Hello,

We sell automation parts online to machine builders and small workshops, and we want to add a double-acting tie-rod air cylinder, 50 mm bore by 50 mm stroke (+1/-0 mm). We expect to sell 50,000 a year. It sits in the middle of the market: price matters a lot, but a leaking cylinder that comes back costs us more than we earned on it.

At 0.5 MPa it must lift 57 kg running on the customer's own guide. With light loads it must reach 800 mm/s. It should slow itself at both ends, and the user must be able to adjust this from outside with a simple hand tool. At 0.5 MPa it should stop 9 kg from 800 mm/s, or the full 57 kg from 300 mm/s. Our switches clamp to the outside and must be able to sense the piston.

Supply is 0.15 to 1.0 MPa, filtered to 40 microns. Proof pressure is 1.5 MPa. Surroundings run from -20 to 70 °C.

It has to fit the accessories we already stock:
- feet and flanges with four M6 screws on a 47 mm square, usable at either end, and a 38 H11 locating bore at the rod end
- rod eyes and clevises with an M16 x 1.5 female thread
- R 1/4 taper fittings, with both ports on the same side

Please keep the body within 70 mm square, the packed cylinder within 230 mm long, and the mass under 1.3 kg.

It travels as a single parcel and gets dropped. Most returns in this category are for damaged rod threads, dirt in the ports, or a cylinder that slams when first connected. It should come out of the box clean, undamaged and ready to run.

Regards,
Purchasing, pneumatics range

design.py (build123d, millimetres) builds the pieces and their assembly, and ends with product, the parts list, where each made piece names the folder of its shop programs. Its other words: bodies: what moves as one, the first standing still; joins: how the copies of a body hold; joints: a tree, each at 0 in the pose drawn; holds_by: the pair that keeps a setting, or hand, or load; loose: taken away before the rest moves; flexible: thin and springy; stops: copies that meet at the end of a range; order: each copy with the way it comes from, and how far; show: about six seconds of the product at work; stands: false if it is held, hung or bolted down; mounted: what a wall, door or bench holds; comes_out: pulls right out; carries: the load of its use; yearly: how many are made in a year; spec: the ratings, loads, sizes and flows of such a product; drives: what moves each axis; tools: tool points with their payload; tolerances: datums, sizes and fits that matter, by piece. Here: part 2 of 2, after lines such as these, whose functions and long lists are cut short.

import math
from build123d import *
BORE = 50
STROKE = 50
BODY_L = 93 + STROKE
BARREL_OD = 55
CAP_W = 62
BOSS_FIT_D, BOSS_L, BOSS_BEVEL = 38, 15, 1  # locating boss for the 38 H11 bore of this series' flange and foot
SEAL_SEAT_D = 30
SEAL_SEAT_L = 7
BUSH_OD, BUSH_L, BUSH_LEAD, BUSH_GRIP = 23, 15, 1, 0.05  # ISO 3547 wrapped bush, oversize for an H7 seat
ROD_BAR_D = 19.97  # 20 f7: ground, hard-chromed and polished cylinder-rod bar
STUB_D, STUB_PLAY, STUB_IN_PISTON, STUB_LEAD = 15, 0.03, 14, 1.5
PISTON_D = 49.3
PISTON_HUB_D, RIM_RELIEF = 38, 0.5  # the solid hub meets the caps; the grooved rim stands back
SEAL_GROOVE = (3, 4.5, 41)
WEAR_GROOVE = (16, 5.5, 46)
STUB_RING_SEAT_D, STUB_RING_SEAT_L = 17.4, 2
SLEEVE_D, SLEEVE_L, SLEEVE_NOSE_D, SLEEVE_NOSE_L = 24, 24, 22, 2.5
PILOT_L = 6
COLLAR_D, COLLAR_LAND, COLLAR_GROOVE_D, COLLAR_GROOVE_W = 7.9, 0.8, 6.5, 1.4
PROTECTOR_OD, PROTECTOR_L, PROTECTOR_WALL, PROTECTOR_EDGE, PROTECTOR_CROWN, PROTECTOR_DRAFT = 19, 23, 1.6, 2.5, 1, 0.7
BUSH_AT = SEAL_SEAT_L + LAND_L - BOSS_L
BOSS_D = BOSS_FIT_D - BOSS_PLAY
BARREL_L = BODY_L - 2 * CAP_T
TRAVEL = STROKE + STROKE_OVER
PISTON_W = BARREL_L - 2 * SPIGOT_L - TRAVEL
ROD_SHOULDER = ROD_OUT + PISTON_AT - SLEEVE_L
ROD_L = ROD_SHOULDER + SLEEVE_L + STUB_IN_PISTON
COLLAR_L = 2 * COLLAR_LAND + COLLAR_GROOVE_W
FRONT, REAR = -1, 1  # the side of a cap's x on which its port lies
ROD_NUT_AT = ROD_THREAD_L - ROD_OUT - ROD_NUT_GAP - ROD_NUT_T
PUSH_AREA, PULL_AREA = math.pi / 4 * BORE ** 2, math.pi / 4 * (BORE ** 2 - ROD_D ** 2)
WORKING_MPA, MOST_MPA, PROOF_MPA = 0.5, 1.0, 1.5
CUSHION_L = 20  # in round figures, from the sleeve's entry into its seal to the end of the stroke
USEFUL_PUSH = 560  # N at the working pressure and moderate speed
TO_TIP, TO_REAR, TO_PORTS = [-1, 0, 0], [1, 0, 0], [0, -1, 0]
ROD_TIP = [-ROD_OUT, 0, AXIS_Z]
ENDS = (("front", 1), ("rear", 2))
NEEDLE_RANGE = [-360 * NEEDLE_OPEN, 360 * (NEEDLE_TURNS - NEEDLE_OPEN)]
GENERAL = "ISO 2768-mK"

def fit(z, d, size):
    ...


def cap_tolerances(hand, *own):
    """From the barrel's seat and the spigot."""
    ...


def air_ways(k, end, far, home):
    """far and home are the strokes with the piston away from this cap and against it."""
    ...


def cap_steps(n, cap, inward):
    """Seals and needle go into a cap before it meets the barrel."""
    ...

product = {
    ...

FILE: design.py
    "stops": [
        {"joint": "stroke", "at": 0, "between": ["Piston-1", "Rear cap-1"]},
        {"joint": "stroke", "at": TRAVEL, "between": ["Piston-1", "Front cap-1"]},
        *[{"joint": f"{end} cushion", "at": NEEDLE_RANGE[0], "between": [f"Cushion needle-{n}", f"{end.title()} cap-1"]} for end, n in ENDS],
        # Out of its thread, the needle turns idle and still seals, and the ring bears the air alone, 50 N at 1 MPa; pressed in, it takes up the thread again.
        *[{"joint": f"{end} cushion", "at": NEEDLE_RANGE[1], "between": [f"Cushion needle-{n}", f"Needle retainer-{n}"]} for end, n in ENDS],
    ],
    # Supply: filtered air at 0.15 to 1 MPa from the user's 5/2 valve; the rear port extends, the front port retracts.
    # There are no electrics: the user's switches on a tie rod read the piston's magnet.
    # The forces are those of pushing, before friction; pulling gives 84% of them
    "drives": [{"joint": "stroke", "by": ["Barrel-1", "Piston seal-1"], "rated": round(PUSH_AREA * WORKING_MPA), "peak": round(PUSH_AREA * MOST_MPA), "speed": 800}],
    "tools": [{"on": "Piston rod-1", "at": ROD_TIP, "payload_kg": round(USEFUL_PUSH / 9.81)}],  # lifted along the axis, on the user's guide
    "stands": False,
    # Bolted to the user's machine through the sleeve nuts: M6 screws at 5 N m at most (4.2 kN), which leaves each nut on its seat.
    "mounted": ["Front cap-1"],
    "order": [
        {"put": ["Front cap-1"]},
        {"put": ["Rod bush-1"], "from": TO_REAR, "travel": 45},
        {"put": ["Rod seal-1"], "from": TO_TIP, "travel": 15},
        *cap_steps(1, "front", TO_REAR),
        {"group": "piston and rod", "steps": [
            {"put": ["Piston rod-1"]},
            {"put": ["Front cushion sleeve-1"], "from": TO_REAR, "travel": 50},
            {"group": "piston with rings", "steps": [
                {"put": ["Piston-1"]},
                {"put": ["Piston O-ring-1"], "from": TO_TIP, "travel": 10},
                {"put": ["Magnet ring-1"], "from": TO_TIP, "travel": 20},
                {"put": ["Piston seal-1"], "from": TO_TIP, "travel": 12},
                {"put": ["Wear ring-1"], "from": TO_REAR, "travel": 15}]},
            {"put": ["@piston with rings"], "from": TO_REAR, "travel": 25},
            {"put": ["Rear cushion sleeve-1"], "from": TO_REAR, "travel": 15},
            {"put": ["Piston bolt with thread lock-1"], "from": TO_REAR, "travel": 55}]},  # thread lock, 35 N m (17.5 kN; 11 kN stay at -20 C), the rod in a collet
        {"put": ["@piston and rod"], "from": TO_REAR, "travel": 100},  # greased; the bush guides it, and thread and flats pass clear of the lips
        {"put": ["Barrel-1"], "from": TO_REAR, "travel": 115},
        {"group": "rear end", "steps": [{"put": ["Rear cap-1"]}, *cap_steps(2, "rear", TO_TIP)]},
        {"put": ["@rear end"], "from": TO_REAR, "travel": 35},
        {"put": [f"Sleeve nut-{n}" for n in range(1, 5)], "from": TO_TIP, "travel": 25},
        {"put": [f"Tie rod-{n}" for n in range(1, 5)], "from": TO_REAR, "travel": 135},
        {"put": [f"Sleeve nut-{n}" for n in range(5, 9)], "from": TO_REAR, "travel": 25},  # crosswise to 6 N m (5 kN, 113 MPa on the seats), on a flat plate
        {"put": ["Rod nut-1"], "from": TO_TIP, "travel": 30},
        {"put": ["Thread protector-1"], "from": TO_TIP, "travel": 25},
        {"put": ["Port cover-1", "Port cover-2", "Label-1"], "from": TO_PORTS, "travel": 15},
    ],
    "show": [
        {"move": {"front cushion": -360, "rear cushion": -360}, "seconds": 1},  # set with a key
        {"move": {"stroke": TRAVEL - CUSHION_L}, "seconds": 0.4, "steady": True},
        {"move": {"stroke": TRAVEL}, "seconds": 0.7},
        {"move": {"rod spin": 90}, "seconds": 0.8},  # turned by hand; the air doesn't spin the rod
        {"move": {"stroke": CUSHION_L}, "seconds": 0.4, "steady": True},
        {"move": {"stroke": 0}, "seconds": 0.7},
        {"move": {"stroke": TRAVEL}, "seconds": 0.8},
        {"move": {"stroke": 0, "rod spin": 0}, "seconds": 1},
    ],
    # Sealing and guiding diameters, and the faces that set the stroke.
    "tolerances": {
        "Front cap": cap_tolerances(FRONT, {**fit(BUSH_AT + BUSH_L / 2, BUSH_OD, "H7"), "position": 0.04, "ra": 1.6},
                                    fit(SEAL_SEAT_L - BOSS_L - 1, SEAL_SEAT_D, "H8"), {**fit(-BOSS_L / 2, BOSS_D, "js9"), "position": 0.06}),
        "Rear cap": cap_tolerances(REAR),
        "Barrel": {"general": GENERAL, "datums": [[BARREL_OD / 2 - 1, 0, 0]],
                   "features": [{**fit(BARREL_L / 2, BORE, "H11"), "ra": 0.4}, {"at": [BARREL_OD / 2 - 1, 0, BARREL_L], "place": 0.1}]},
        "Piston": {"general": GENERAL, "datums": [[PISTON_HUB_D / 2 - 1, 0, 0]],
                   "features": [*[fit(start + width / 2, root_d, "h9") for start, width, root_d in (SEAL_GROOVE, WEAR_GROOVE)],
                                fit(SEAL_GROOVE[0] / 2, PISTON_D, "h9"), fit(PISTON_W / 2, STUB_D, "H8"),
                                fit(STUB_RING_SEAT_L / 2, STUB_RING_SEAT_D, "H9"), {"at": [PISTON_HUB_D / 2 - 1, 0, PISTON_W], "place": 0.05}]},
        "Piston rod": {"general": GENERAL,
                       "features": [{**fit(ROD_SHOULDER / 2, ROD_BAR_D, "js7"), "ra": 0.2}, fit(ROD_L - STUB_IN_PISTON, STUB_D - STUB_PLAY, "h8")]},
        "Front cushion sleeve": {"general": GENERAL, "features": [fit(SLEEVE_L / 2, SLEEVE_D, "h9"), fit(SLEEVE_L / 2, STUB_D, "H8")]},
        "Rear cushion sleeve": {"general": GENERAL, "features": [fit(SLEEVE_L / 2, SLEEVE_D, "h9"), fit(-PILOT_L / 2, STUB_D - STUB_PLAY, "h8")]},
        "Cushion needle": {"general": GENERAL, "features": [fit(COLLAR_L / 2, COLLAR_GROOVE_D, "h9"),
                                                            *[fit(z, COLLAR_D, "h8") for z in (COLLAR_LAND / 2, COLLAR_L - COLLAR_LAND / 2)]]},
    },
    "carries": [{"on": ["Piston rod-1"], "newtons": round(PUSH_AREA * MOST_MPA), "way": TO_REAR}],
    "spec": {
        "size": [BODY_L - ROD_NUT_AT + PROTECTOR_L, CAP_W, CAP_W],
        "grams": 1100,
        "celsius": [-20, 70],
        # The ports take taper R 1/4 fittings, which seal in the thread.
        "mates": [["Front cap-1", "Rp1/4"], ["Rear cap-1", "Rp1/4"], ["Piston rod-1", "M16x1.5"], ["Front cap-1", "holes 47"], ["Rear cap-1", "holes 47"]],
        "work": [{"drive": "stroke", "by": "fluid", "out": "stroke", "travel": STROKE, "newtons": USEFUL_PUSH, "rated": round(PUSH_AREA * WORKING_MPA)}],
        "loads": [{"in": "Barrel-1", "bar": 10 * PROOF_MPA}, {"on": "Piston rod-1", "newtons": round(PULL_AREA * MOST_MPA), "way": TO_TIP, "at": ROD_TIP}],
        # Each chamber has its main way from the port, and at the stroke's end only the way past its needle.
        "flows": [*air_ways(0, "front", far=0, home=TRAVEL), *air_ways(1, "rear", far=TRAVEL, home=0)],
    },
}
